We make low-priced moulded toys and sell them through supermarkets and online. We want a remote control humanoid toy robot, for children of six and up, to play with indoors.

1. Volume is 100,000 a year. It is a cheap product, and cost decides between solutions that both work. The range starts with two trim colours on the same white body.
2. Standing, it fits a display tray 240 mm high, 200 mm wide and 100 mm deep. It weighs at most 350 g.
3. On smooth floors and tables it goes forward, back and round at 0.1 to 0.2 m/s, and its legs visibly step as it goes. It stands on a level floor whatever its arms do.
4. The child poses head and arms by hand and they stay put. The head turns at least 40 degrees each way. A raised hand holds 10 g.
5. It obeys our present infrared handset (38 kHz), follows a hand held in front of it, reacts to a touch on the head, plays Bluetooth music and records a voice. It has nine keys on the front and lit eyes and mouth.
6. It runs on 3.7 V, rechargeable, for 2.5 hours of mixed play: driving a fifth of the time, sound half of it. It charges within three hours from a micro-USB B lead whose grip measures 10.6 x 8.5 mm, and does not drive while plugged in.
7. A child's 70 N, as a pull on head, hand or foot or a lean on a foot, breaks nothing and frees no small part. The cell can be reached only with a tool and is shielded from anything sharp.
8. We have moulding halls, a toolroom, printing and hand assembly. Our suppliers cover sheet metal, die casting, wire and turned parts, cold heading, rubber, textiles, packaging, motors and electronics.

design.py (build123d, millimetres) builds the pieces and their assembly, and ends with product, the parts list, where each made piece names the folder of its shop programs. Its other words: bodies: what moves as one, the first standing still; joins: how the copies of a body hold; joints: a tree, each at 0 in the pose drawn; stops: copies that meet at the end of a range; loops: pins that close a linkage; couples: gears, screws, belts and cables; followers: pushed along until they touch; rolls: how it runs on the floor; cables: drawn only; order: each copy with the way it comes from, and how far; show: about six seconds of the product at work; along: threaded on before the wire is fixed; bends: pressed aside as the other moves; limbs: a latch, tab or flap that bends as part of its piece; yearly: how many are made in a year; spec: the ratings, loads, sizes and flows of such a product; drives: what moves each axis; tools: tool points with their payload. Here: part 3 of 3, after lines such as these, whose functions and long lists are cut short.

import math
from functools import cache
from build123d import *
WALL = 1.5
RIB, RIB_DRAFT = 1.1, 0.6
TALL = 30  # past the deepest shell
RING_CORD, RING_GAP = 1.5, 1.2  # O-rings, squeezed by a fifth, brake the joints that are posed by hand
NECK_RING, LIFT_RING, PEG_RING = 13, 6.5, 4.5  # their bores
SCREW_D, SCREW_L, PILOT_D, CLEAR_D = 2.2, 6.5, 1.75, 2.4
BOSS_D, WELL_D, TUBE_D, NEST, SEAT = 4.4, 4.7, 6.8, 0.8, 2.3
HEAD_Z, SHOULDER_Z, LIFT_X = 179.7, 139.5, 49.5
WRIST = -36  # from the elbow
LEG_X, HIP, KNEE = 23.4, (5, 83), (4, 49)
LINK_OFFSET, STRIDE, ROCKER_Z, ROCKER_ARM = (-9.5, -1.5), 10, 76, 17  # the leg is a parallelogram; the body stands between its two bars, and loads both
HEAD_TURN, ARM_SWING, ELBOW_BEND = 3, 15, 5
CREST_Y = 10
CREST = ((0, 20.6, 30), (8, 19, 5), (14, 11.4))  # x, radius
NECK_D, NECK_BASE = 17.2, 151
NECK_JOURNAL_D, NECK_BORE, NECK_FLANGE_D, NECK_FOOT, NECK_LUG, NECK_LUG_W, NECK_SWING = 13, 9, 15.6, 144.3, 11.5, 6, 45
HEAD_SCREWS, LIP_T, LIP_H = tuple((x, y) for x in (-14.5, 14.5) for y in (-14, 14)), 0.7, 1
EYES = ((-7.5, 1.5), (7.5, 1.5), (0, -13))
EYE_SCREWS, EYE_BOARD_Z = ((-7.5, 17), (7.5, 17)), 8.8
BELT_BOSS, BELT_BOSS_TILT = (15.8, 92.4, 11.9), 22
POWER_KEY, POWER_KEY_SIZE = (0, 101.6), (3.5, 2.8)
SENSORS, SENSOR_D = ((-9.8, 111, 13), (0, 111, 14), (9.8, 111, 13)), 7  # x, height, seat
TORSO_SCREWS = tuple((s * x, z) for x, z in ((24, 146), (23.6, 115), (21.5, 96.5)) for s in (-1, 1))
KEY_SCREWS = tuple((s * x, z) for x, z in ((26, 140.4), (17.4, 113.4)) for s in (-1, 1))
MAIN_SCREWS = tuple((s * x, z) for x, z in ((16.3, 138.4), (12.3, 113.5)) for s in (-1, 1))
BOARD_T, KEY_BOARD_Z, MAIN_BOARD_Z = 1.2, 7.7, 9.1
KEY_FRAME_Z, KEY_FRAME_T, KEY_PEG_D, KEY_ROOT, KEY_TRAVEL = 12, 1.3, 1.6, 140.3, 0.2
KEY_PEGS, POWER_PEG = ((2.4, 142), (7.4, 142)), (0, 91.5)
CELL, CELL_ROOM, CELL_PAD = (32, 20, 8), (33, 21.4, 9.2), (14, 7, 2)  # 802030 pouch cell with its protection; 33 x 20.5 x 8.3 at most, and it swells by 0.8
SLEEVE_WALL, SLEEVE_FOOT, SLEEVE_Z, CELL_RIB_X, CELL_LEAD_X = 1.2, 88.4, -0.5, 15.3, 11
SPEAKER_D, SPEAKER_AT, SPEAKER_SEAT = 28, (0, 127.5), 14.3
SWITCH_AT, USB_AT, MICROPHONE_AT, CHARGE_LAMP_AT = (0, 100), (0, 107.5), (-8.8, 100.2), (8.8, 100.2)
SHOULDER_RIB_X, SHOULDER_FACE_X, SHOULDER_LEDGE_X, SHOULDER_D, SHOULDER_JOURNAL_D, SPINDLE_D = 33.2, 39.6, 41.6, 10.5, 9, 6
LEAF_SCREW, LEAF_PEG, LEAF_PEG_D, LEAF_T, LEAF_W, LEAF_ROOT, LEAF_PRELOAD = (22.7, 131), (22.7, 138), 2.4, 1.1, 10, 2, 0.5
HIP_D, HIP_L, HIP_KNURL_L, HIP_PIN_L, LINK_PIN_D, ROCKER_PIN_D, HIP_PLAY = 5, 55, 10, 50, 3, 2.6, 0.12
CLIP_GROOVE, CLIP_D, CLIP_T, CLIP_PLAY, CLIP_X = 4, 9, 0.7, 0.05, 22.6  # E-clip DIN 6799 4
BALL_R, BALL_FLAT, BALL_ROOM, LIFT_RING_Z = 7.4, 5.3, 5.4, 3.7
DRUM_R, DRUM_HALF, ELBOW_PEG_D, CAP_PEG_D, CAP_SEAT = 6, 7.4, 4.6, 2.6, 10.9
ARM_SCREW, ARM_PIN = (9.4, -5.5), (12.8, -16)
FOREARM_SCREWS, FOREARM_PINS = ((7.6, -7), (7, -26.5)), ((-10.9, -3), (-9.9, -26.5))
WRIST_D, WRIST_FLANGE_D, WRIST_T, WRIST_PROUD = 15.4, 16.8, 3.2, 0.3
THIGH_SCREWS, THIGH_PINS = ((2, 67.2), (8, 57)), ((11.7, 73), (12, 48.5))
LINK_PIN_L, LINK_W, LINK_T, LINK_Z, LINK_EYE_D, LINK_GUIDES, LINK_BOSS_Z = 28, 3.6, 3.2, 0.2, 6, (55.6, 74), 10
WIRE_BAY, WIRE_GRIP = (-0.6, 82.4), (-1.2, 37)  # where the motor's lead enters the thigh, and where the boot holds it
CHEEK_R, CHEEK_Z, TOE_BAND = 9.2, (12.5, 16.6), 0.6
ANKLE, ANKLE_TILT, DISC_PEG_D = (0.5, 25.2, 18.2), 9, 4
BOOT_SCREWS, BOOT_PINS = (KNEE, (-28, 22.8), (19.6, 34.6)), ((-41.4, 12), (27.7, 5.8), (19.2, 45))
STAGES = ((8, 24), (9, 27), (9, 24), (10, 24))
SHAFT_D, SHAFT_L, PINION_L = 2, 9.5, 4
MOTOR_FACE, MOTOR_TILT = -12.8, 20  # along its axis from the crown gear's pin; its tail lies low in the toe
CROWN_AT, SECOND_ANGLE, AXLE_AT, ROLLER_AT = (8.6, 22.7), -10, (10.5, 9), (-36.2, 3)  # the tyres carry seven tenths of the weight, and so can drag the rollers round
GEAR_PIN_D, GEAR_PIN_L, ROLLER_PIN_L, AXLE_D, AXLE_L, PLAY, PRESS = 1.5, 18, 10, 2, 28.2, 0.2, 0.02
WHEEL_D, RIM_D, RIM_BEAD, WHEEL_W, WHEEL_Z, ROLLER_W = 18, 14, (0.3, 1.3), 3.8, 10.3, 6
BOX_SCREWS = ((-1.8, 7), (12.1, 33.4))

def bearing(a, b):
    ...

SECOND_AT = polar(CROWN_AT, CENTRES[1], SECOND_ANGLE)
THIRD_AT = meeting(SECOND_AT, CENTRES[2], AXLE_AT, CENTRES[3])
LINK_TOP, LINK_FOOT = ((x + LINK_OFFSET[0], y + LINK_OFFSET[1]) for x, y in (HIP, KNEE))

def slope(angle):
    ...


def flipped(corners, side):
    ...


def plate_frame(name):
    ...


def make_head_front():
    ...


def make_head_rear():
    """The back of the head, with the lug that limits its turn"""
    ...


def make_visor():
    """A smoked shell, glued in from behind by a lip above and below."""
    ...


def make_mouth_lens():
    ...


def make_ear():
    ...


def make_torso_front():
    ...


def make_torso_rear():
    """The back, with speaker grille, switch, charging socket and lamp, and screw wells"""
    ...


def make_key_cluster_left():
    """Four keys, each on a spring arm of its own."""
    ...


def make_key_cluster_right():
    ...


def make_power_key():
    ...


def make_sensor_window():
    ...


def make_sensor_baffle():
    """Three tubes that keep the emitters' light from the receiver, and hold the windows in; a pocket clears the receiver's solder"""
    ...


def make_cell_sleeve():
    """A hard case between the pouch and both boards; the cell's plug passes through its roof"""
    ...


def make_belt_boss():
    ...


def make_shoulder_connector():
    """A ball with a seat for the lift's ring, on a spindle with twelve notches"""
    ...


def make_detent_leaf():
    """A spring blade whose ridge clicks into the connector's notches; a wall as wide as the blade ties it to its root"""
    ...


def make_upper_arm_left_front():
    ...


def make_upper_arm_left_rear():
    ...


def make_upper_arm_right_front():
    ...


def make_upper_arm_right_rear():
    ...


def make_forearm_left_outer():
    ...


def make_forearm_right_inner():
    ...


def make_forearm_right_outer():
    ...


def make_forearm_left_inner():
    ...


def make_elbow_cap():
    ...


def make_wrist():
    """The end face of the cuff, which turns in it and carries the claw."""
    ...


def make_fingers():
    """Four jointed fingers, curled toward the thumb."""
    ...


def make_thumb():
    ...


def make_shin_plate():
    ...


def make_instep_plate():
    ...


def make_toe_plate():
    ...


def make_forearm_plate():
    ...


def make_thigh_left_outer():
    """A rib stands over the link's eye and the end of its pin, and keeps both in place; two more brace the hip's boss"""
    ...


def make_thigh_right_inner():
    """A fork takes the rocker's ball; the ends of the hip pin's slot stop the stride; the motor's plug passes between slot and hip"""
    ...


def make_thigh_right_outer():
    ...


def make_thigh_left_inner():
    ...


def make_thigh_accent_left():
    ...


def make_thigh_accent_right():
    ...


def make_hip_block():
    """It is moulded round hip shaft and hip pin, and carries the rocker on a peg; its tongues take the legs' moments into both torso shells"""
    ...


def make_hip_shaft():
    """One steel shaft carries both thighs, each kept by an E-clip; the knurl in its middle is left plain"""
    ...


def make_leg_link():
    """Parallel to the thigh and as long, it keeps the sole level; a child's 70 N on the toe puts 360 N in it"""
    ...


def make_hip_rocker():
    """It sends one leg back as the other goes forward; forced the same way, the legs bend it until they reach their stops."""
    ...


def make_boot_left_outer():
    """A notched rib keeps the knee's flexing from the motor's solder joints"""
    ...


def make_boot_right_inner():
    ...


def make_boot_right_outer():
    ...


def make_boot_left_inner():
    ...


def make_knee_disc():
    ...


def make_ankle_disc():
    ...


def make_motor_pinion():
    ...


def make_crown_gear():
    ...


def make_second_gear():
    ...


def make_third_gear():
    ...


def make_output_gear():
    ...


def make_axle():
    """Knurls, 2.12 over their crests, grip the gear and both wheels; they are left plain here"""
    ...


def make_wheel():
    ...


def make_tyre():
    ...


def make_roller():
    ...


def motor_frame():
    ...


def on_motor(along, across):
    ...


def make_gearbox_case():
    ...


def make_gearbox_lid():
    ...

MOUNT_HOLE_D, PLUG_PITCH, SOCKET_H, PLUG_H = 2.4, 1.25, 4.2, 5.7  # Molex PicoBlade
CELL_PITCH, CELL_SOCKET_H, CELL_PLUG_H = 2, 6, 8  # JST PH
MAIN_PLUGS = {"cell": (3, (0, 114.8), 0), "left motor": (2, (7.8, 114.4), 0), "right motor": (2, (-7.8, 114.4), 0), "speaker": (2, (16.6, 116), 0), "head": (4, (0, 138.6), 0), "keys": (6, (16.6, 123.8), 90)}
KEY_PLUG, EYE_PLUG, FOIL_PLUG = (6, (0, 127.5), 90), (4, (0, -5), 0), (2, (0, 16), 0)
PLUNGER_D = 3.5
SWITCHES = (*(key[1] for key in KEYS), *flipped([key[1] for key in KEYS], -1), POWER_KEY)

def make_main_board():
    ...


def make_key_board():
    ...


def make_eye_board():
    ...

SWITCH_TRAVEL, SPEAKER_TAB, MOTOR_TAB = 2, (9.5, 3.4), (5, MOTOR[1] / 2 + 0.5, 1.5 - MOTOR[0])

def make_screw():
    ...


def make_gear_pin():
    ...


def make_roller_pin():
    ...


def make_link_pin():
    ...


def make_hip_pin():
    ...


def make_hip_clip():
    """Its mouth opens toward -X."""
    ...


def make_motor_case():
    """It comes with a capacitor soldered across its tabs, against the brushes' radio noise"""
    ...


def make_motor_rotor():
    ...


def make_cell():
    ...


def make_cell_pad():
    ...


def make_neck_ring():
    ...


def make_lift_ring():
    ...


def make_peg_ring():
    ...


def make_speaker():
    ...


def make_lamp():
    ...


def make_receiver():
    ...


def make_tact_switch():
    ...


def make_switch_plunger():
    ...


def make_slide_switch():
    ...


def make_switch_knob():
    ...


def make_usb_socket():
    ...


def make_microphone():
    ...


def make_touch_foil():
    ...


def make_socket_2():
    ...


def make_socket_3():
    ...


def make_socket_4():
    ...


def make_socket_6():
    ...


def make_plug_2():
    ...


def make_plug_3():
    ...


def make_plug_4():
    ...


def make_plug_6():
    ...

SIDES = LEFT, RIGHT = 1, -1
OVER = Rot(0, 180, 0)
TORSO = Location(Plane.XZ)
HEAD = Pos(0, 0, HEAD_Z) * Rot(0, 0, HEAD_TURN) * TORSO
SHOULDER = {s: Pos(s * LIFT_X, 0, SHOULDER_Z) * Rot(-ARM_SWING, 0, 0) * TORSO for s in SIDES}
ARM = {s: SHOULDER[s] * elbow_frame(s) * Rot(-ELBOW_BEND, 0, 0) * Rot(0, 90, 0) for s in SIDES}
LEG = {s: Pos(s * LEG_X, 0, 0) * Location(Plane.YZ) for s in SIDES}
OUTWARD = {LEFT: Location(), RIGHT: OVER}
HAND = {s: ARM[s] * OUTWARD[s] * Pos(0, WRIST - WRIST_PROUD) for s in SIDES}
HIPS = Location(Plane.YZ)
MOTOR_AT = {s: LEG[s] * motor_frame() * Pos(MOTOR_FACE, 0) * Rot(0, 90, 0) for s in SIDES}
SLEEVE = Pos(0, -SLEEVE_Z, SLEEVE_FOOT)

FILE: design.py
MAIN_TOP, MAIN_BACK = TORSO * Pos(0, 0, BOARD_T - MAIN_BOARD_Z), TORSO * Pos(0, 0, -MAIN_BOARD_Z)
KEY_TOP, KEY_BACK = TORSO * Pos(0, 0, KEY_BOARD_Z), TORSO * Pos(0, 0, KEY_BOARD_Z - BOARD_T)
EYE_TOP, EYE_BACK = HEAD * Pos(0, 0, EYE_BOARD_Z), HEAD * Pos(0, 0, EYE_BOARD_Z - BOARD_T)
PLUGS = {name: (ways, MAIN_TOP * Pos(*at) * Rot(0, 0, turn)) for name, (ways, at, turn) in MAIN_PLUGS.items()}
PLUGS |= {name: (ways, face * Pos(*at) * OVER * Rot(0, 0, turn)) for name, face, (ways, at, turn) in (("key board", KEY_BACK, KEY_PLUG), ("eye board", EYE_BACK, EYE_PLUG), ("foil", EYE_BACK, FOIL_PLUG))}


def meshed(turn, pinion_at, wheel_at, stage):
    """The angle at which a wheel takes a pinion's tooth in its gap."""
    way, (pinion, wheel) = bearing(pinion_at, wheel_at), STAGES[stage]
    return way + 180 + (way - turn) * pinion / wheel + 180 / wheel


SECOND_TURN = meshed(MOTOR_TILT, CROWN_AT, SECOND_AT, 1)
THIRD_TURN = meshed(SECOND_TURN, SECOND_AT, THIRD_AT, 2)
OUTPUT_TURN = meshed(THIRD_TURN, THIRD_AT, AXLE_AT, 3)


def screwed(frame, points, way, seat=SEAT):
    """Screws whose heads lie toward way along the frame's Z."""
    return [frame * Pos(*p, way * seat) * (Location() if way > 0 else OVER) for p in points]


if __name__ == "__main__":
    screw, lamp, ear, cap, wheel, tyre, pin = make_screw(), make_lamp(), make_ear(), make_elbow_cap(), make_wheel(), make_tyre(), make_gear_pin()
    wheel_places = [LEG[s] * Pos(*AXLE_AT) * OUTWARD[way] * Pos(0, 0, WHEEL_Z) for s in SIDES for way in SIDES]
    assembly = Compound(children=[
        TORSO * make_torso_front(),  # Torso front-1
        TORSO * make_torso_rear(),  # Torso rear-1
        *[p * screw for p in screwed(TORSO, TORSO_SCREWS, -1)],  # Torso screw
        TORSO * make_key_cluster_left(),  # Key cluster left-1
        TORSO * make_key_cluster_right(),  # Key cluster right-1
        TORSO * make_power_key(),  # Power key-1
        *[TORSO * Pos(*p) * make_sensor_window() for p in SENSORS],  # Sensor window
        TORSO * make_sensor_baffle(),  # Sensor baffle-1
        *[TORSO * Pos(s * BELT_BOSS[0], *BELT_BOSS[1:]) * Rot(0, 0, 90 - 90 * s) * make_belt_boss() for s in SIDES],  # Belt boss
        KEY_BACK * make_key_board(),  # Key board-1
        *[KEY_TOP * Pos(*p) * make_tact_switch() for p in SWITCHES],  # Tact switch
        *[KEY_TOP * Pos(*p) * make_switch_plunger() for p in SWITCHES],  # Switch plunger
        *[KEY_TOP * Pos(*p[:2]) * lamp for p in SENSORS[::2]],  # Infrared emitter
        KEY_TOP * Pos(*SENSORS[1][:2]) * make_receiver(),  # Infrared receiver-1
        *[p * screw for p in screwed(KEY_BACK, KEY_SCREWS, -1, 0)],  # Key board screw
        MAIN_BACK * make_main_board(),  # Main board-1
        *[p * screw for p in screwed(MAIN_TOP, MAIN_SCREWS, 1, 0)],  # Main board screw
        MAIN_BACK * Pos(*SWITCH_AT) * OVER * make_slide_switch(),  # Slide switch-1
        MAIN_BACK * Pos(*SWITCH_AT) * OVER * Pos(-SWITCH_TRAVEL / 2, 0, 1.5) * make_switch_knob(),  # Switch knob-1
        MAIN_BACK * Pos(*USB_AT) * OVER * make_usb_socket(),  # USB socket-1
        MAIN_BACK * Pos(*MICROPHONE_AT) * OVER * make_microphone(),  # Microphone-1
        MAIN_BACK * Pos(*CHARGE_LAMP_AT) * OVER * lamp,  # Charge lamp-1
        *[p * make_socket_2() for ways, p in PLUGS.values() if ways == 2],  # Socket 2 way
        *[p * make_socket_3() for ways, p in PLUGS.values() if ways == 3],  # Socket 3 way
        *[p * make_socket_4() for ways, p in PLUGS.values() if ways == 4],  # Socket 4 way
        *[p * make_socket_6() for ways, p in PLUGS.values() if ways == 6],  # Socket 6 way
        *[p * make_plug_2() for ways, p in PLUGS.values() if ways == 2],  # Plug 2 way
        *[p * make_plug_3() for ways, p in PLUGS.values() if ways == 3],  # Plug 3 way
        *[p * make_plug_4() for ways, p in PLUGS.values() if ways == 4],  # Plug 4 way
        *[p * make_plug_6() for ways, p in PLUGS.values() if ways == 6],  # Plug 6 way
        SLEEVE * make_cell_sleeve(),  # Cell sleeve-1
        SLEEVE * TORSO * Pos(0, CELL[1] / 2) * make_cell(),  # Cell-1
        SLEEVE * Pos(-2, 0, CELL[1]) * make_cell_pad(),  # Cell pad-1
        TORSO * Pos(*SPEAKER_AT, -SPEAKER_SEAT) * make_speaker(),  # Speaker-1
        *[TORSO * OUTWARD[s] * make_detent_leaf() for s in SIDES],  # Detent leaf
        *[p * screw for p in screwed(TORSO, (LEAF_SCREW, *flipped([LEAF_SCREW], -1)), 1, LEAF_ROOT / 2)],  # Leaf screw
        HIPS * make_hip_block(),  # Hip block-1
        HIPS * Pos(*HIP) * make_hip_shaft(),  # Hip shaft-1
        HIPS * Pos(*LINK_TOP, -HIP_PIN_L / 2) * make_hip_pin(),  # Hip pin-1
        *[HIPS * Pos(*HIP, s * (CLIP_X + CLIP_T / 2) - CLIP_T / 2) * make_hip_clip() for s in SIDES],  # Hip clip
        Pos(0, HIP[0], ROCKER_Z) * make_hip_rocker(),  # Hip rocker-1

        HEAD * make_head_front(),  # Head front-1
        HEAD * make_head_rear(),  # Head rear-1
        *[p * screw for p in screwed(HEAD, HEAD_SCREWS, -1)],  # Head screw
        Pos(0, 0, NECK_FOOT + 0.1 + RING_GAP / 2) * make_neck_ring(),  # Neck ring-1
        HEAD * make_visor(),  # Visor-1
        HEAD * make_mouth_lens(),  # Mouth lens-1
        *[HEAD * Rot(0, 90 * s, 0) * ear for s in SIDES],  # Ear
        HEAD * make_touch_foil(),  # Touch foil-1
        EYE_BACK * make_eye_board(),  # Eye board-1
        *[EYE_TOP * Pos(*p) * lamp for p in EYES],  # Lamp
        *[p * screw for p in screwed(EYE_BACK, EYE_SCREWS, -1, 0)],  # Eye board screw

        *[SHOULDER[s] * Rot(0, 0, 90 - 90 * s) * make_shoulder_connector() for s in SIDES],  # Shoulder connector
        *[SHOULDER[s] * Pos(0, 0, -LIFT_RING_Z) * make_lift_ring() for s in SIDES],  # Lift ring
        SHOULDER[LEFT] * make_upper_arm_left_front(),  # Upper arm left front-1
        SHOULDER[LEFT] * make_upper_arm_left_rear(),  # Upper arm left rear-1
        SHOULDER[RIGHT] * make_upper_arm_right_front(),  # Upper arm right front-1

        SHOULDER[RIGHT] * make_upper_arm_right_rear(),  # Upper arm right rear-1
        *[p * screw for s in SIDES for p in screwed(SHOULDER[s], flipped([(0, 0), ARM_SCREW], s), -1)],  # Upper arm screw
        ARM[LEFT] * make_forearm_left_outer(),  # Forearm left outer-1
        ARM[LEFT] * make_forearm_left_inner(),  # Forearm left inner-1
        ARM[RIGHT] * make_forearm_right_outer(),  # Forearm right outer-1
        ARM[RIGHT] * make_forearm_right_inner(),  # Forearm right inner-1
        *[p * screw for s in SIDES for p in screwed(ARM[s], FOREARM_SCREWS, -s)],  # Forearm screw
        *[ARM[s] * OUTWARD[way] * Pos(0, 0, CAP_SEAT) * cap for s in SIDES for way in SIDES],  # Elbow cap
        *[ARM[s] * plate_frame("forearm") * make_forearm_plate() for s in SIDES],  # Forearm plate
        *[HAND[s] * Rot(-90, 0, 180) * make_wrist() for s in SIDES],  # Wrist
        *[HAND[s] * Rot(-90, 0, 0) * Pos(0, 0, WRIST_T + RING_GAP / 2) * make_peg_ring() for s in SIDES],  # Wrist ring
        *[ARM[s] * Pos(0, 0, -s * (DRUM_HALF + RING_GAP / 2)) * make_peg_ring() for s in SIDES],  # Elbow ring
        *[HAND[s] * make_fingers() for s in SIDES],  # Fingers
        *[HAND[s] * Rot(0, -90, 0) * make_thumb() for s in SIDES],  # Thumb

        LEG[LEFT] * make_thigh_left_outer(),  # Thigh left outer-1
        LEG[LEFT] * make_thigh_left_inner(),  # Thigh left inner-1
        LEG[RIGHT] * make_thigh_right_outer(),  # Thigh right outer-1
        LEG[RIGHT] * make_thigh_right_inner(),  # Thigh right inner-1
        *[p * screw for s in SIDES for p in screwed(LEG[s], THIGH_SCREWS, -s)],  # Thigh screw
        LEG[LEFT] * make_thigh_accent_left(),  # Thigh accent left-1
        LEG[RIGHT] * make_thigh_accent_right(),  # Thigh accent right-1
        *[LEG[s] * Pos(0, 0, s * LINK_Z) * make_leg_link() for s in SIDES],  # Leg link
        LEG[LEFT] * make_boot_left_outer(),  # Boot left outer-1
        LEG[LEFT] * make_boot_left_inner(),  # Boot left inner-1
        LEG[RIGHT] * make_boot_right_outer(),  # Boot right outer-1
        LEG[RIGHT] * make_boot_right_inner(),  # Boot right inner-1
        *[p * screw for s in SIDES for p in screwed(LEG[s], BOOT_SCREWS, -s)],  # Boot screw
        *[LEG[s] * Pos(*LINK_FOOT, -LINK_PIN_L / 2) * make_link_pin() for s in SIDES],  # Link pin
        *[LEG[s] * plate_frame("shin") * make_shin_plate() for s in SIDES],  # Shin plate
        *[LEG[s] * plate_frame("instep") * make_instep_plate() for s in SIDES],  # Instep plate
        *[LEG[s] * plate_frame("toe") * make_toe_plate() for s in SIDES],  # Toe plate
        *[LEG[s] * Pos(*KNEE, s * CHEEK_Z[1]) * OUTWARD[s] * make_knee_disc() for s in SIDES],  # Knee disc
        *[LEG[s] * Pos(*ANKLE[:2], s * ANKLE[2]) * OUTWARD[s] * make_ankle_disc() for s in SIDES],  # Ankle disc

        *[LEG[s] * make_gearbox_case() for s in SIDES],  # Gearbox case
        *[LEG[s] * make_gearbox_lid() for s in SIDES],  # Gearbox lid
        *[p * screw for s in SIDES for p in screwed(LEG[s], BOX_SCREWS, -1, WALL)],  # Gearbox screw
        *[MOTOR_AT[s] * make_motor_case() for s in SIDES],  # Motor case
        *[MOTOR_AT[s] * make_motor_rotor() for s in SIDES],  # Motor rotor
        *[MOTOR_AT[s] * Pos(0, 0, SHAFT_L - PINION_L) * Rot(0, 0, 180 / STAGES[0][0]) * make_motor_pinion() for s in SIDES],  # Motor pinion
        *[LEG[s] * Pos(*p, -GEAR_PIN_L / 2) * pin for s in SIDES for p in (CROWN_AT, SECOND_AT, THIRD_AT)],  # Gear pin
        *[LEG[s] * motor_frame() * make_crown_gear() for s in SIDES],  # Crown gear
        *[LEG[s] * Pos(*SECOND_AT) * Rot(0, 0, SECOND_TURN) * make_second_gear() for s in SIDES],  # Second gear
        *[LEG[s] * Pos(*THIRD_AT) * Rot(0, 0, THIRD_TURN) * make_third_gear() for s in SIDES],  # Third gear
        *[LEG[s] * Pos(*AXLE_AT) * Rot(0, 0, OUTPUT_TURN) * make_output_gear() for s in SIDES],  # Output gear
        *[LEG[s] * Pos(*AXLE_AT) * make_axle() for s in SIDES],  # Axle
        *[p * wheel for p in wheel_places],  # Wheel
        *[p * tyre for p in wheel_places],  # Tyre
        *[LEG[s] * Pos(*ROLLER_AT) * make_roller() for s in SIDES],  # Roller
        *[LEG[s] * Pos(*ROLLER_AT, -ROLLER_PIN_L / 2) * make_roller_pin() for s in SIDES],  # Roller pin
    ])


# ---------------------------------------------------------------- product

NAME = {LEFT: "left", RIGHT: "right"}
WHITE, RED, BLACK, GREY, SMOKE, NATURAL = "#f3f1f3 plastic", "#dd1410 plastic", "#151515 plastic", "#8e8c8e plastic", "#1a1214 plastic", "#f1eee6 plastic"
HALVES = {"Upper arm": ("front", "rear"), "Forearm": ("outer", "inner"), "Thigh": ("outer", "inner"), "Boot": ("outer", "inner")}
MOULDED = (
    ("ABS", WHITE, ("Torso front", "Torso rear", "Head front", "Head rear", "Wrist", "Wheel", *(f"{limb} {NAME[s]} {part}" for limb, parts in HALVES.items() for s in SIDES for part in parts))),
    ("ABS", RED, ("Ear", "Forearm plate", "Thigh accent left", "Thigh accent right", "Shin plate", "Instep plate", "Toe plate", "Knee disc", "Ankle disc")),
    ("ABS", BLACK, ("Sensor baffle", "Cell sleeve", "Belt boss", "Elbow cap")),
    ("PA6", BLACK, ("Gearbox case", "Gearbox lid")),
    ("ABS", GREY, ("Key cluster left", "Key cluster right", "Power key")),
    ("PVC", "#7d7873 plastic", ("Fingers", "Thumb")),
    ("PC", SMOKE, ("Visor", "Mouth lens", "Sensor window")),
    ("acetal (POM)", BLACK, ("Shoulder connector",)),
    ("acetal (POM)", NATURAL, ("Detent leaf", "Hip rocker", "Crown gear", "Roller")),
    ("PA6", NATURAL, ("Motor pinion", "Second gear", "Third gear", "Output gear")),
    ("PA6-GF30", NATURAL, ("Hip block", "Leg link")),
    ("TPE", "black rubber", ("Tyre",)),
)
MOTOR_NAME = "130 DC motor with knurled shaft and 100 nF across its tabs, 3.7 V 9000 rpm 0.5 mN m, 0.9 A stalled"
SWITCH_NAME, TACT_NAME = "slide switch OS102011MS2Q 8.6 x 4.4", "tact switch PTS645 6 x 6 x 4.3"
PLUG_COUNTS = {2: 4, 3: 1, 4: 2, 6: 2}  # by their ways
LAMP = ("red LED 3 mm 2 V 10 mA", "epoxy", "red plastic", 0.1)
BOUGHT = {
    "Motor case": (MOTOR_NAME, "steel", "zinc steel", 11),
    "Motor rotor": (MOTOR_NAME, "steel", "steel", 6),
    "Cell": ("lithium polymer cell 802030 3.7 V 400 mAh 5 C with protection and thermistor", "lithium cell", "aluminium", 9),
    "Cell pad": ("self-adhesive foam pad 14 x 7 x 2", "foam", "black rubber", 0.02),
    "Link pin": ("hardened dowel pin DIN 6325 3 x 28", "steel", "steel", 1.5),
    "Hip pin": ("hardened dowel pin DIN 6325 3 x 50", "steel", "steel", 2.8),
    "Speaker": ("speaker 28 mm 8 ohm 0.5 W", "steel", "zinc steel", 5),
    "Microphone": ("electret microphone POM-2244P 6 x 2.2", "aluminium", "black plastic", 0.2),
    "Slide switch": (SWITCH_NAME, "steel", "zinc steel", 0.4),
    "Switch knob": (SWITCH_NAME, "PA6", "black plastic", 0.05),
    "USB socket": ("micro-USB B socket, upright, 5 V 1 A", "steel", "zinc steel", 0.3),
    "Tact switch": (TACT_NAME, "PA6", "black plastic", 0.2),
    "Switch plunger": (TACT_NAME, "PA6", "black plastic", 0.02),
    "Lamp": LAMP,
    "Charge lamp": LAMP,
    "Infrared emitter": ("infrared LED 3 mm 940 nm 1.3 V 20 mA 0.03 W", "epoxy", "clear", 0.1),
    "Infrared receiver": ("infrared receiver IRM-H638T 38 kHz 5 x 4 x 4", "epoxy", "black plastic", 0.2),
    "Touch foil": ("self-adhesive copper foil 8 x 10", "copper", "copper", 0.05),
    **{f"Socket {n} way": (f"Molex PicoBlade 53047 board connector, {n} pins, 1 A", "PA6", NATURAL, 0.1) for n in (2, 4, 6)},
    **{f"Plug {n} way": (f"Molex PicoBlade 51021 cable connector, {n} crimp terminals, 1 A", "PA6", NATURAL, 0.05) for n in (2, 4, 6)},
    "Socket 3 way": ("JST PH B3B-PH-K board connector, 3 pins, 2 A", "PA6", NATURAL, 0.2),
    "Plug 3 way": ("JST PH PHR-3 cable connector, 3 crimp terminals, 2 A", "PA6", NATURAL, 0.15),
}


def folder(name):
    return name.lower().replace(" ", "_")


pieces = {name: {"folder": folder(name), "material": material, "finish": finish} for material, finish, names in MOULDED for name in names}
pieces |= {name: {"folder": folder(name), "material": "FR4", "finish": "green plastic"} for name in ("Main board", "Key board", "Eye board")}
pieces |= {"Axle": {"folder": "axle", "material": "cold-heading steel C10C", "finish": "nickel"}}
pieces |= {"Hip shaft": {"folder": "hip_shaft", "material": "bolt steel 23MnB4", "finish": "zinc steel"}}
pieces |= {name: dict(zip(("bought", "material", "finish", "grams"), data)) for name, data in BOUGHT.items()}
pieces |= {f"{where} screw": {"bought": f"TAPPING {SCREW_D}x{SCREW_L}"} for where in ("Torso", "Key board", "Main board", "Leaf", "Head", "Eye board", "Upper arm", "Forearm", "Thigh", "Boot", "Gearbox")}
pieces |= {"Gear pin": {"bought": f"ISO2338 {GEAR_PIN_D}x{GEAR_PIN_L}"}, "Roller pin": {"bought": f"ISO2338 {GEAR_PIN_D}x{ROLLER_PIN_L}"}, "Hip clip": {"bought": f"DIN6799 {CLIP_GROOVE}"}}
pieces |= {f"{name} ring": {"bought": f"ORING {bore}x{RING_CORD}"} for name, bore in (("Neck", NECK_RING), ("Lift", LIFT_RING), ("Elbow", PEG_RING), ("Wrist", PEG_RING))}
pieces["Detent leaf"]["flexible"] = True


def copies(name, count):
    return [f"{name}-{k + 1}" for k in range(count)]


def of(side, name, each=1):
    """That side's copies of a piece; the left side's come first."""
    return copies(name, 2 * each)[each * (side == RIGHT) :][:each]


def one(side, name):
    return of(side, name)[0]


def shell(side, limb, which):
    return f"{limb} {NAME[side]} {HALVES[limb][which]}-1"


def shells(side, limb):
    return [shell(side, limb, 0), shell(side, limb, 1), *of(side, f"{limb} screw", 3 if limb == "Boot" else 2)]


def plugs(sockets):
    return [name.replace("Socket", "Plug") for name in sockets]


def point(frame, *place):
    return [round(v, 3) for v in (frame * Pos(*place)).position]


def way(frame, *direction):
    return [round(v, 5) for v in (frame * Pos(*direction)).position - frame.position]


def hinge(name, on, moves, frame, at, axis, **more):
    return {"name": name, "type": "hinge", "on": on, "moves": moves, "at": point(frame, *at), "axis": way(frame, *axis), **more}


X, Y, Z = (1, 0, 0), (0, 1, 0), (0, 0, 1)
LIFT_RANGE, ELBOW_RANGE = (-26, 18), (-9.5, 19)
NECK_RANGE = (-NECK_SWING - HEAD_TURN, NECK_SWING - HEAD_TURN)
MAIN_SOCKETS = [*copies("Socket 2 way", 3), *(f"Socket {n} way-1" for n in (3, 4, 6))]
EYE_SOCKETS = ["Socket 4 way-2", "Socket 2 way-4"]
ROCKER_SWING = math.degrees(math.asin((HIP[1] - ROCKER_Z) * slope(STRIDE) / ROCKER_ARM))
TRAIN = (("motor", "Motor pinion", None), ("crown gear", "Crown gear", CROWN_AT), ("second gear", "Second gear", SECOND_AT), ("third gear", "Third gear", THIRD_AT), ("wheel", "Output gear", AXLE_AT))
RATIO = math.prod(wheel / pinion for pinion, wheel in STAGES)
MOTOR_RPM, MOTOR_TORQUE, MOTOR_PEAK, EFFICIENCY = 9000, 0.0005, 0.00075, 0.65  # the peak is at the driver's limit

bodies = {
    "torso": ["Torso front-1"],
    "head": ["Head front-1", "Head rear-1", *copies("Head screw", len(HEAD_SCREWS)), "Neck ring-1", "Visor-1", "Mouth lens-1", *copies("Ear", 2), "Touch foil-1", "Eye board-1", *copies("Lamp", 3), *copies("Eye board screw", 2), *EYE_SOCKETS, *plugs(EYE_SOCKETS)],
    "rocker": ["Hip rocker-1"],
    "switch knob": ["Switch knob-1"],
}
joints = [
    hinge("neck", "torso", "head", HEAD, (0, NECK_BASE - HEAD_Z), Y, range=NECK_RANGE, holds_by=["Neck ring-1", "Torso front-1"]),
    hinge("rocker", "torso", "rocker", HIPS, (HIP[0], ROCKER_Z), Y, range=[-ROCKER_SWING, ROCKER_SWING], holds_by="load"),
    {"name": "power switch", "type": "slide", "on": "torso", "moves": "switch knob", "at": point(MAIN_BACK, *SWITCH_AT, -3), "axis": [-1, 0, 0], "range": [0, SWITCH_TRAVEL]},
]
joins = [
    *([lens, "Head front-1", "glue"] for lens in ("Visor-1", "Mouth lens-1", "Touch foil-1", *copies("Ear", 2))),
    *([part, "Torso front-1", "glue"] for part in ("Key cluster left-1", "Key cluster right-1", "Power key-1", *copies("Belt boss", 2))),
    ["Speaker-1", "Torso rear-1", "glue"],
    ["Cell pad-1", "Cell-1", "glue"],
    *(["Hip block-1", rod_, "overmould"] for rod_ in ("Hip shaft-1", "Hip pin-1")),
    *([part, "Eye board-1", "solder"] for part in (*copies("Lamp", 3), *EYE_SOCKETS)),
    *([part, "Key board-1", "solder"] for part in (*copies("Tact switch", 9), *copies("Infrared emitter", 2), "Infrared receiver-1", "Socket 6 way-2")),
    *([part, "Main board-1", "solder"] for part in ("Slide switch-1", "USB socket-1", "Microphone-1", "Charge lamp-1", *MAIN_SOCKETS)),
    # The plugs hold by their friction locks, and pull out again
    *([plug_, plug_.replace("Plug", "Socket"), "press"] for n, count in PLUG_COUNTS.items() for plug_ in copies(f"Plug {n} way", count)),
]


def key_limb(k, piece, corners, root, axis):
    """A key pushes the plunger of its switch."""
    at, name, plunger = SWITCHES[k], f"key {k + 1}", f"Switch plunger-{k + 1}"
    bodies[f"{name} plunger"] = [plunger]
    joints.append({"name": f"{name} plunger", "type": "slide", "on": "torso", "moves": f"{name} plunger", "at": point(KEY_TOP, *at, 3), "axis": way(TORSO, 0, 0, -1), "range": [0, KEY_TRAVEL]})
    followers.append({"joint": f"{name} plunger", "between": [plunger, name], "toward": -1})
    lever = abs(root[1] - at[1]) + PLUNGER_D / 2 if axis[0] else abs(root[0] - at[0]) + RIB / 2
    box = [[*map(pick, *corners), z] for pick, z in ((min, KEY_FRAME_Z - 0.5), (max, TALL))]
    return {"name": name, "of": piece, "box": box, "at": point(TORSO, *root, KEY_FRAME_Z + KEY_FRAME_T / 2), "axis": way(TORSO, *axis), "range": [0, round(math.degrees(KEY_TRAVEL / lever), 2)]}


KEY_LIMBS = (  # the corners round a key and its arm, the arm's root, the axis
    (((4.3, 129.2), (15.6, 140.1)), (5.5, 140.1), X),
    (((16.8, 129.4), (28, 140.1)), (21.2, 140.1), X),
    (((2, 118.6), (14.6, 129.2)), (3.1, 129.2), X),
    (((14.6, 116), (27, 128.6)), (14.6, 117.3), Y),
)
followers, limbs = [], []
for s in SIDES:
    for corners, root, (about_x, about_y, _) in KEY_LIMBS:
        limbs.append(key_limb(len(limbs), f"Key cluster {NAME[s]}-1", flipped(corners, s), (s * root[0], root[1]), (about_x, s * about_y, 0)))
POWER_ROOT = (0, POWER_PEG[1] + 2)
limbs.append(key_limb(len(limbs), "Power key-1", ((-5, POWER_ROOT[1]), (5, POWER_KEY[1] + 5)), POWER_ROOT, (-1, 0, 0)))
stops = [{"joint": "neck", "at": end, "between": ["Head rear-1", "Torso rear-1"]} for end in NECK_RANGE]
loops, couples, drives, bends = [], [], [], []
for s in SIDES:
    side = NAME[s]
    trims = [one(s, name) for name in ("Shin plate", "Instep plate", "Toe plate", "Knee disc", "Ankle disc")]
    bodies |= {
        f"{side} shoulder": [one(s, "Shoulder connector"), one(s, "Lift ring")],
        f"{side} upper arm": shells(s, "Upper arm"),
        f"{side} forearm": [*shells(s, "Forearm"), *of(s, "Elbow cap", 2), one(s, "Forearm plate"), one(s, "Elbow ring")],
        f"{side} hand": [one(s, name) for name in ("Wrist", "Wrist ring", "Fingers", "Thumb")],
        f"{side} thigh": [*shells(s, "Thigh"), f"Thigh accent {side}-1"],
        f"{side} link": of(s, "Leg link"),
        f"{side} boot": [*shells(s, "Boot"), *trims, *(one(s, name) for name in ("Link pin", "Gearbox case", "Gearbox lid", "Motor case", "Roller pin")), *of(s, "Gearbox screw", 2), *of(s, "Gear pin", 3)],
        f"{side} roller": of(s, "Roller"),
        **{f"{side} {name}": of(s, piece) for name, piece, _ in TRAIN},
    }
    bodies[f"{side} motor"] += of(s, "Motor rotor")
    bodies[f"{side} wheel"] += [one(s, "Axle"), *of(s, "Wheel", 2), *of(s, "Tyre", 2)]
    joints += [
        hinge(f"{side} shoulder swing", "torso", f"{side} shoulder", SHOULDER[s], (s * (SHOULDER_FACE_X - LIFT_X), 0), (-1, 0, 0), holds_by=[one(s, "Detent leaf"), one(s, "Shoulder connector")]),
        hinge(f"{side} shoulder lift", f"{side} shoulder", f"{side} upper arm", SHOULDER[s], (0, 0), (0, 0, s), range=LIFT_RANGE, holds_by=[one(s, "Lift ring"), shell(s, "Upper arm", 1)]),
        hinge(f"{side} elbow", f"{side} upper arm", f"{side} forearm", ARM[s], (0, 0), (0, 0, -1), range=ELBOW_RANGE, holds_by=[one(s, "Elbow ring"), shell(s, "Upper arm", 0)]),
        hinge(f"{side} wrist", f"{side} forearm", f"{side} hand", ARM[s], (0, WRIST), (0, s, 0), holds_by=[one(s, "Wrist ring"), shell(s, "Forearm", 0)]),
        hinge(f"{side} hip", "torso", f"{side} thigh", LEG[s], HIP, (0, 0, -1), range=[-STRIDE, STRIDE], holds_by="load"),
        hinge(f"{side} knee", f"{side} thigh", f"{side} boot", LEG[s], KNEE, Z, range=[-STRIDE, STRIDE]),
        hinge(f"{side} link", "torso", f"{side} link", LEG[s], LINK_TOP, (0, 0, -1), range=[-STRIDE, STRIDE]),
        hinge(f"{side} roller", f"{side} boot", f"{side} roller", LEG[s], ROLLER_AT, Z),
        hinge(f"{side} motor", f"{side} boot", f"{side} motor", MOTOR_AT[s], (0, 0), Z),
        *(hinge(f"{side} {name}", f"{side} boot", f"{side} {name}", LEG[s], at, Z) for name, _, at in TRAIN[1:]),
    ]
    loops += [
        {"between": [f"{side} link", f"{side} boot"], "at": point(LEG[s], *LINK_FOOT), "axis": [1, 0, 0]},
        {"between": [f"{side} thigh", "rocker"], "type": "slot", "at": [s * ROCKER_ARM, HIP[0], ROCKER_Z], "axis": [1, 0, 0], "along": [s * (HIP[1] - ROCKER_Z) / ROCKER_ARM, 0, 1]},
    ]
    couples += [
        {"follows": f"{side} {a[0]}", "drive": f"{side} {b[0]}", "ratio": -wheel / pinion, "between": [one(s, a[1]), one(s, b[1])]}
        for a, b, (pinion, wheel) in zip(TRAIN, TRAIN[1:], STAGES)
    ]
    joins += [
        *([part, shell(s, "Boot", 0), "glue"] for part in trims),
        [f"Thigh accent {side}-1", shell(s, "Thigh", 0), "glue"],
        [one(s, "Forearm plate"), shell(s, "Forearm", 0), "glue"],
        *([cap_, shell(s, "Forearm", (k == 0) != (s == LEFT)), "glue"] for k, cap_ in enumerate(of(s, "Elbow cap", 2))),
        *([one(s, name), one(s, "Wrist"), "glue"] for name in ("Fingers", "Thumb")),
        # Knurls on shaft and axle make the grip
        [one(s, "Motor pinion"), one(s, "Motor rotor"), "press"],
        *([part, one(s, "Axle"), "press"] for part in (one(s, "Output gear"), *of(s, "Wheel", 2))),
        # The tyres are stretched on, and grip the rim as well as its bead
        *([tyre_, wheel_, "snap"] for tyre_, wheel_ in zip(of(s, "Tyre", 2), of(s, "Wheel", 2))),
    ]
    stops += [
        *({"joint": f"{side} shoulder lift", "at": end, "between": [shell(s, "Upper arm", 0), one(s, "Shoulder connector")]} for end in LIFT_RANGE),
        *({"joint": f"{side} elbow", "at": end, "between": [shell(s, "Forearm", k), shell(s, "Upper arm", k)]} for end, k in zip(ELBOW_RANGE, (1, 0))),
        *({"joint": f"{side} hip", "at": end, "between": [shell(s, "Thigh", 1), "Hip pin-1"]} for end in (-STRIDE, STRIDE)),
    ]
    bends.append([one(s, "Detent leaf"), one(s, "Shoulder connector")])
    drives.append({"joint": f"{side} wheel", "by": [one(s, "Motor case"), one(s, "Motor rotor")], "rated": round(MOTOR_TORQUE * RATIO * EFFICIENCY, 3), "peak": round(MOTOR_PEAK * RATIO * EFFICIENCY, 3), "speed": round(6 * MOTOR_RPM / RATIO)})


def put(names, frame=TORSO, direction=Z, travel=40):
    return {"put": [names] if isinstance(names, str) else names, "from": way(frame, *direction), "travel": travel}


def group(name, first, *steps):
    return {"group": name, "steps": [{"put": [first] if isinstance(first, str) else first}, *steps]}


BACK = (0, 0, -1)


def arm_order(s):
    side, arm, inward, outward = NAME[s], ARM[s], (0, 0, -s), (0, 0, s)
    return [
        group(f"{side} upper arm", shell(s, "Upper arm", 0), *(put(part, SHOULDER[s], BACK) for part in (one(s, "Shoulder connector"), one(s, "Lift ring"), shell(s, "Upper arm", 1), of(s, "Upper arm screw", 2)))),
        group(f"{side} hand", one(s, "Wrist"), *(put(one(s, name), arm, (0, -1, 0)) for name in ("Fingers", "Thumb")), put(one(s, "Wrist ring"), arm, Y)),
        group(f"{side} inner forearm", shell(s, "Forearm", 1), put(one(s, "Elbow ring"), arm, outward)),
        group(
            f"{side} arm", shell(s, "Forearm", 0),
            *(put(part, arm, inward, 60) for part in (f"@{side} upper arm", f"@{side} hand", f"@{side} inner forearm", of(s, "Forearm screw", 2))),
            *(put(cap_, arm, end) for cap_, end in zip(of(s, "Elbow cap", 2), (Z, BACK))),
            put(one(s, "Forearm plate"), arm * plate_frame("forearm")),
        ),
    ]


def leg_order(s):
    side, leg, inward, outward = NAME[s], LEG[s], (0, 0, -s), (0, 0, s)
    wheels = list(zip(of(s, "Wheel", 2), of(s, "Tyre", 2), (Z, BACK)))
    box = (of(s, "Gear pin", 3), f"@{side} axle", one(s, "Third gear"), one(s, "Second gear"), f"@{side} motor", one(s, "Crown gear"), one(s, "Roller pin"), one(s, "Roller"), one(s, "Gearbox lid"), of(s, "Gearbox screw", 2))
    stack = (f"@{side} gearbox", one(s, "Link pin"), f"@{side} outer thigh", one(s, "Leg link"), shell(s, "Thigh", 1), of(s, "Thigh screw", 2), shell(s, "Boot", 1), of(s, "Boot screw", 3))
    return [
        group(f"{side} motor", [one(s, "Motor case"), one(s, "Motor rotor")], put(one(s, "Motor pinion"), MOTOR_AT[s])),
        group(f"{side} axle", one(s, "Axle"), put(one(s, "Output gear"), leg)),
        *(group(wheel_, wheel_, put(tyre_, leg, end)) for wheel_, tyre_, end in wheels),
        group(f"{side} gearbox", one(s, "Gearbox case"), *(put(part, leg, BACK) for part in box), *(put(f"@{wheel_}", leg, end) for wheel_, _, end in wheels)),
        group(f"{side} outer thigh", shell(s, "Thigh", 0), put(f"Thigh accent {side}-1", leg, outward)),
        group(
            f"{side} leg", shell(s, "Boot", 0),
            *(put(part, leg, inward, 60) for part in stack),
            *(put(one(s, f"{name.title()} plate"), leg * plate_frame(name)) for name in ("shin", "instep", "toe")),
            put([one(s, "Knee disc"), one(s, "Ankle disc")], leg, outward),
        ),
    ]


# Gears and bores are greased. Motors, speaker, cell and foil come with their leads and plugs on. A motor's lead is laid
# in the open boot and thigh, and its plug goes through the inner thigh's bay; these steps are not listed
order = [
    *(step for s in SIDES for step in arm_order(s) + leg_order(s)),
    group(
        "legs", ["Hip shaft-1", "Hip pin-1"],
        put("Hip block-1", TORSO, X, 60),  # it is moulded round them
        put("Hip rocker-1", TORSO, (0, -1, 0)),
        *(put(f"@{NAME[s]} leg", TORSO, (s, 0, 0), 60) for s in SIDES),
        put(copies("Hip clip", 2), TORSO, BACK),
    ),
    group("eye board", "Eye board-1", put(copies("Lamp", 3), HEAD), put(EYE_SOCKETS, HEAD, BACK)),
    group(
        "head", "Head front-1",
        *(put(part, HEAD, BACK) for part in ("Visor-1", "Mouth lens-1", "Touch foil-1", "@eye board", copies("Eye board screw", 2), plugs(EYE_SOCKETS), "Head rear-1", copies("Head screw", len(HEAD_SCREWS)))),
        *(put(one(s, "Ear"), HEAD, (s, 0, 0)) for s in SIDES),
        put("Neck ring-1", HEAD, (0, -1, 0)),  # greased, hooked over the lug and stretched over the flange
    ),
    group("key board", "Key board-1", put([*copies("Tact switch", 9), *copies("Switch plunger", 9)]), put([*copies("Infrared emitter", 2), "Infrared receiver-1"]), put("Socket 6 way-2", TORSO, BACK)),
    group(
        "chest", "Torso front-1",
        *(put(part, TORSO, BACK) for part in ("Key cluster left-1", "Key cluster right-1", "Power key-1", copies("Sensor window", 3), "Sensor baffle-1", "@key board", copies("Key board screw", 4), "Plug 6 way-2")),
        put(copies("Belt boss", 2)),
    ),
    group(
        "main board", "Main board-1",
        put(MAIN_SOCKETS),
        *(put(part, TORSO, BACK) for part in (["Slide switch-1", "Switch knob-1"], ["USB socket-1", "Microphone-1", "Charge lamp-1"])),
    ),
    group("cell", "Cell-1", put("Cell pad-1", TORSO, Y), put("Cell sleeve-1", TORSO, Y)),
    {"put": ["Torso rear-1"]},
    *(put(part) for part in ("Speaker-1", "@main board", copies("Main board screw", 4), copies("Detent leaf", 2), copies("Leaf screw", 2), "@cell")),
    *(put(part, travel=90) for part in ("@legs", "@left arm", "@right arm", "@head")),
    put(plugs(MAIN_SOCKETS)),  # the keys' lead is long enough for the chest to lie open beside the back
    put("@chest", travel=90),
    put(copies("Torso screw", 6), TORSO, BACK),
]

WIRE_D, WIRE_BEND = 0.8, 2.5  # 28 AWG
LEADS = ("red", "black", "yellow", "blue", "green", "white")


def wire(colour, *runs):
    """A wire through runs of (body, frame, corners), bent at each corner."""
    corners = [(body, (frame * Pos(*p)).position) for body, frame, places in runs for p in places]
    legs = [(b[1] - a[1]).normalized() for a, b in zip(corners, corners[1:])]
    stations = [(*corners[0], legs[0])]
    for (body, p), a, b in zip(corners[1:], legs, legs[1:]):
        reach = max(WIRE_BEND * slope(a.get_angle(b) / 2), 0.8)
        stations += [(body, p - a * reach, a), (body, p + b * reach, b)]
    stations.append((*corners[-1], legs[-1]))
    return {"d": WIRE_D, "finish": f"{colour} plastic", "through": [[body, *([round(v, 3) for v in vector] for vector in vectors)] for body, *vectors in stations]}


def poles(name, pitch=PLUG_PITCH):
    """Colour, offset and place on the board of each wire of a plug on the main board."""
    ways, (x, y), turn = MAIN_PLUGS[name]
    offsets = [pitch * (k - (ways - 1) / 2) for k in range(ways)]
    return [(colour, d, (x, y + d) if turn else (x + d, y)) for colour, d in zip(LEADS, offsets)]


PLUG_Z, KEY_PLUG_Z, EYE_PLUG_Z = BOARD_T - MAIN_BOARD_Z + PLUG_H, KEY_BOARD_Z - BOARD_T - PLUG_H, EYE_BOARD_Z - BOARD_T - PLUG_H
CELL_PLUG_Z, LOOP_Z, TAB_Z = BOARD_T - MAIN_BOARD_Z + CELL_PLUG_H, PLUG_Z + 3.2, SPEAKER_TAB[1] - SPEAKER_SEAT - 0.5
OVER_CELL, KEY_LOOP, FOIL_Y = KEY_BOARD_Z - BOARD_T - 0.5, (-29, -4.3), CREST_Y + CREST[0][1] - WALL - 1


def motor_wire(s, colour, d, at):
    """Over the cell, along the hip block, down the inner thigh, past the knee, through the boot's grip and along the motor."""
    lane, side = math.copysign(0.45, s * d), math.copysign(1, d)
    x, hip_y, thigh_z, grip_z, tab_z = s * (4.6 + lane), HIP[1] + 0.1, -3.2 * s, 1.3 * s + 0.45 * side, MOTOR_TAB[0] * side
    hips = ((x, 87, OVER_CELL), (s * (5.8 + lane), 85.3, 0.1 + lane), (s * 11.5, hip_y, 0.1 + lane), (s * LEG_X + thigh_z, hip_y, 0.1 + lane))
    over_motor = ((-20, 9.7, tab_z / 2), (-30, 9.6, tab_z), (MOTOR_FACE + MOTOR_TAB[2] + 0.2, MOTOR_TAB[1] + 0.2, tab_z))
    return wire(
        colour,
        ("torso", TORSO, ((*at, PLUG_Z), (*at, OVER_CELL), (x, 108, OVER_CELL), *hips)),
        (f"{NAME[s]} thigh", LEG[s], [(x - lane, y, thigh_z) for x, y in ((-0.1, 76), (-2.8, 69.5), (-2.4, 57))] + [(-0.9 - lane, 49, thigh_z / 2)]),
        (f"{NAME[s]} boot", LEG[s], ((WIRE_GRIP[0], 40.5, grip_z), (WIRE_GRIP[0], 32.5, grip_z), *((*on_motor(along, across), z) for along, across, z in over_motor))),
    )


# Supply: one 3.7 V 400 mAh cell with its own protection, good for 2 A, on 3 wires (plus, minus, thermistor) and a 2 A plug.
# The slide switch cuts everything but the charger, and a plugged-in lead stops the motors. The lamp in the back is lit while the cell charges, and blinks when it is low.
# 5 V 0.25 A from the micro-USB socket feeds the MCP73833 charger; 3.3 V 600 mA from an AP2112 feeds controller, lamps and sensors.
# Each foot motor hangs on one bridge of the DRV8847, which holds it to 0.4 A, by a 28 AWG pair and a 1 A plug; 100 nF lies across its tabs. No brakes or encoders.
# Speaker: PAM8302 amplifier, one pair. Head: 4 wires (eyes, mouth, touch foil, ground).
# Key board: 6 wires (3.3 V, ground, key ladder, infrared receiver, left and right emitter), folded between the boards.
cables = [
    *(motor_wire(s, *pole) for s in SIDES for pole in poles(f"{NAME[s]} motor")),
    *(
        wire(colour, ("torso", TORSO, ((x, y, CELL_PLUG_Z), (x, y, CELL_PLUG_Z + 3.2), (CELL_LEAD_X - d / 2, 118.6 - 0.7 * d, CELL_PLUG_Z + 3.2), (CELL_LEAD_X - d / 2, SLEEVE_FOOT + CELL[1], 0.6))))
        for colour, d, (x, y) in poles("cell", CELL_PITCH)
    ),
    *(
        wire(colour, ("torso", TORSO, ((x, y, PLUG_Z), (x, y, LOOP_Z), (20.9, 120.5 - d, LOOP_Z), (20.9, 120.5 - d, TAB_Z), (SPEAKER_TAB[0] + 1.2, SPEAKER_AT[1] - 3 * d, TAB_Z))))
        for colour, d, (x, y) in poles("speaker")
    ),
    *(
        wire(colour, ("torso", TORSO, ((x, y, PLUG_Z), (x, y, LOOP_Z + 1), (3, y, KEY_LOOP[1]), (KEY_LOOP[0], y, KEY_LOOP[1]), (KEY_LOOP[0], y, LOOP_Z + 0.6), (0, KEY_PLUG[1][1] + d, -3.2), (0, KEY_PLUG[1][1] + d, KEY_PLUG_Z))))
        for colour, d, (x, y) in poles("keys")
    ),
    *(
        wire(colour, ("torso", TORSO, ((x, y, PLUG_Z), (x, y, LOOP_Z), (x, NECK_FOOT + 2, LOOP_Z))), ("head", HEAD, ((d, -15, -3), (d, EYE_PLUG[1][1], -3), (d, EYE_PLUG[1][1], EYE_PLUG_Z))))
        for colour, d, (x, y) in poles("head")
    ),
    wire("yellow", ("head", HEAD, [(PLUG_PITCH / 2, y, z) for y, z in ((FOIL_PLUG[1][1], EYE_PLUG_Z), (FOIL_PLUG[1][1], -1.3), (FOIL_Y - 1, -1.3), (FOIL_Y, 3.5))])),
]

product = {
    "name": "ROBOT-00 remote-control humanoid toy",
    "yearly": 100000,
    "pieces": pieces,
    "bodies": bodies,
    "joins": joins,
    "joints": joints,
    "stops": stops,
    "loops": loops,
    "couples": couples,
    "limbs": limbs,
    "followers": followers,
    "bends": bends,
    "drives": drives,
    "tools": [{"on": one(s, "Fingers"), "at": point(HAND[s], 0, -10), "payload_kg": 0.01} for s in SIDES],
    "rolls": {"along": [0, -1, 0], "wheels": [[f"{NAME[s]} {name}", *of(s, piece, count)[:1]] for s in SIDES for name, piece, count in (("wheel", "Tyre", 2), ("roller", "Roller", 1))]},
    "cables": cables,
    "order": order,
    "show": [
        {"move": {"left shoulder swing": -40, "right shoulder swing": 150, "neck": -40}, "seconds": 0.9},
        {"move": {"right shoulder lift": LIFT_RANGE[1], "left shoulder lift": -20, "right elbow": ELBOW_RANGE[1], "left elbow": ELBOW_RANGE[1], "right wrist": 90, "left wrist": 90, "neck": 35}, "seconds": 0.9},
        {"move": {"left shoulder swing": 45, "right shoulder swing": 75, "right shoulder lift": -10, "left shoulder lift": -10, "neck": 0}, "seconds": 0.8},
        {"move": {"power switch": SWITCH_TRAVEL, "key 9": limbs[-1]["range"][1]}, "seconds": 0.3},
        {"move": {"key 9": 0}, "light": True, "seconds": 0.3},
        *({"move": {"left hip": hip, "roll": roll}, "seconds": 0.5} for hip, roll in ((STRIDE, 12), (-STRIDE, 36), (STRIDE, 60), (-STRIDE, 84), (0, 96))),
        {"move": {"roll": 230}, "seconds": 1.1},
    ],
    "spec": {
        "size": [None, None, 210], "grams": 250, "volts": 3.7, "run_hours": 2.5,
        "loads": [
            {"on": "Head front-1", "newtons": 70, "way": [0, 0, 1], "at": point(HEAD, 0, 0)},
            {"on": "Wrist-1", "newtons": 70, "way": way(HAND[LEFT], 0, -1, 0), "at": point(HAND[LEFT], 0, 0)},
            *({"on": shell(LEFT, "Boot", 0), "newtons": 70, "way": pull, "at": point(LEG[LEFT], *ANKLE[:2], ANKLE[2] - WALL)} for pull in ([0, 0, -1], [0, -1, 0], [1, 0, 0])),
        ],
    },
}
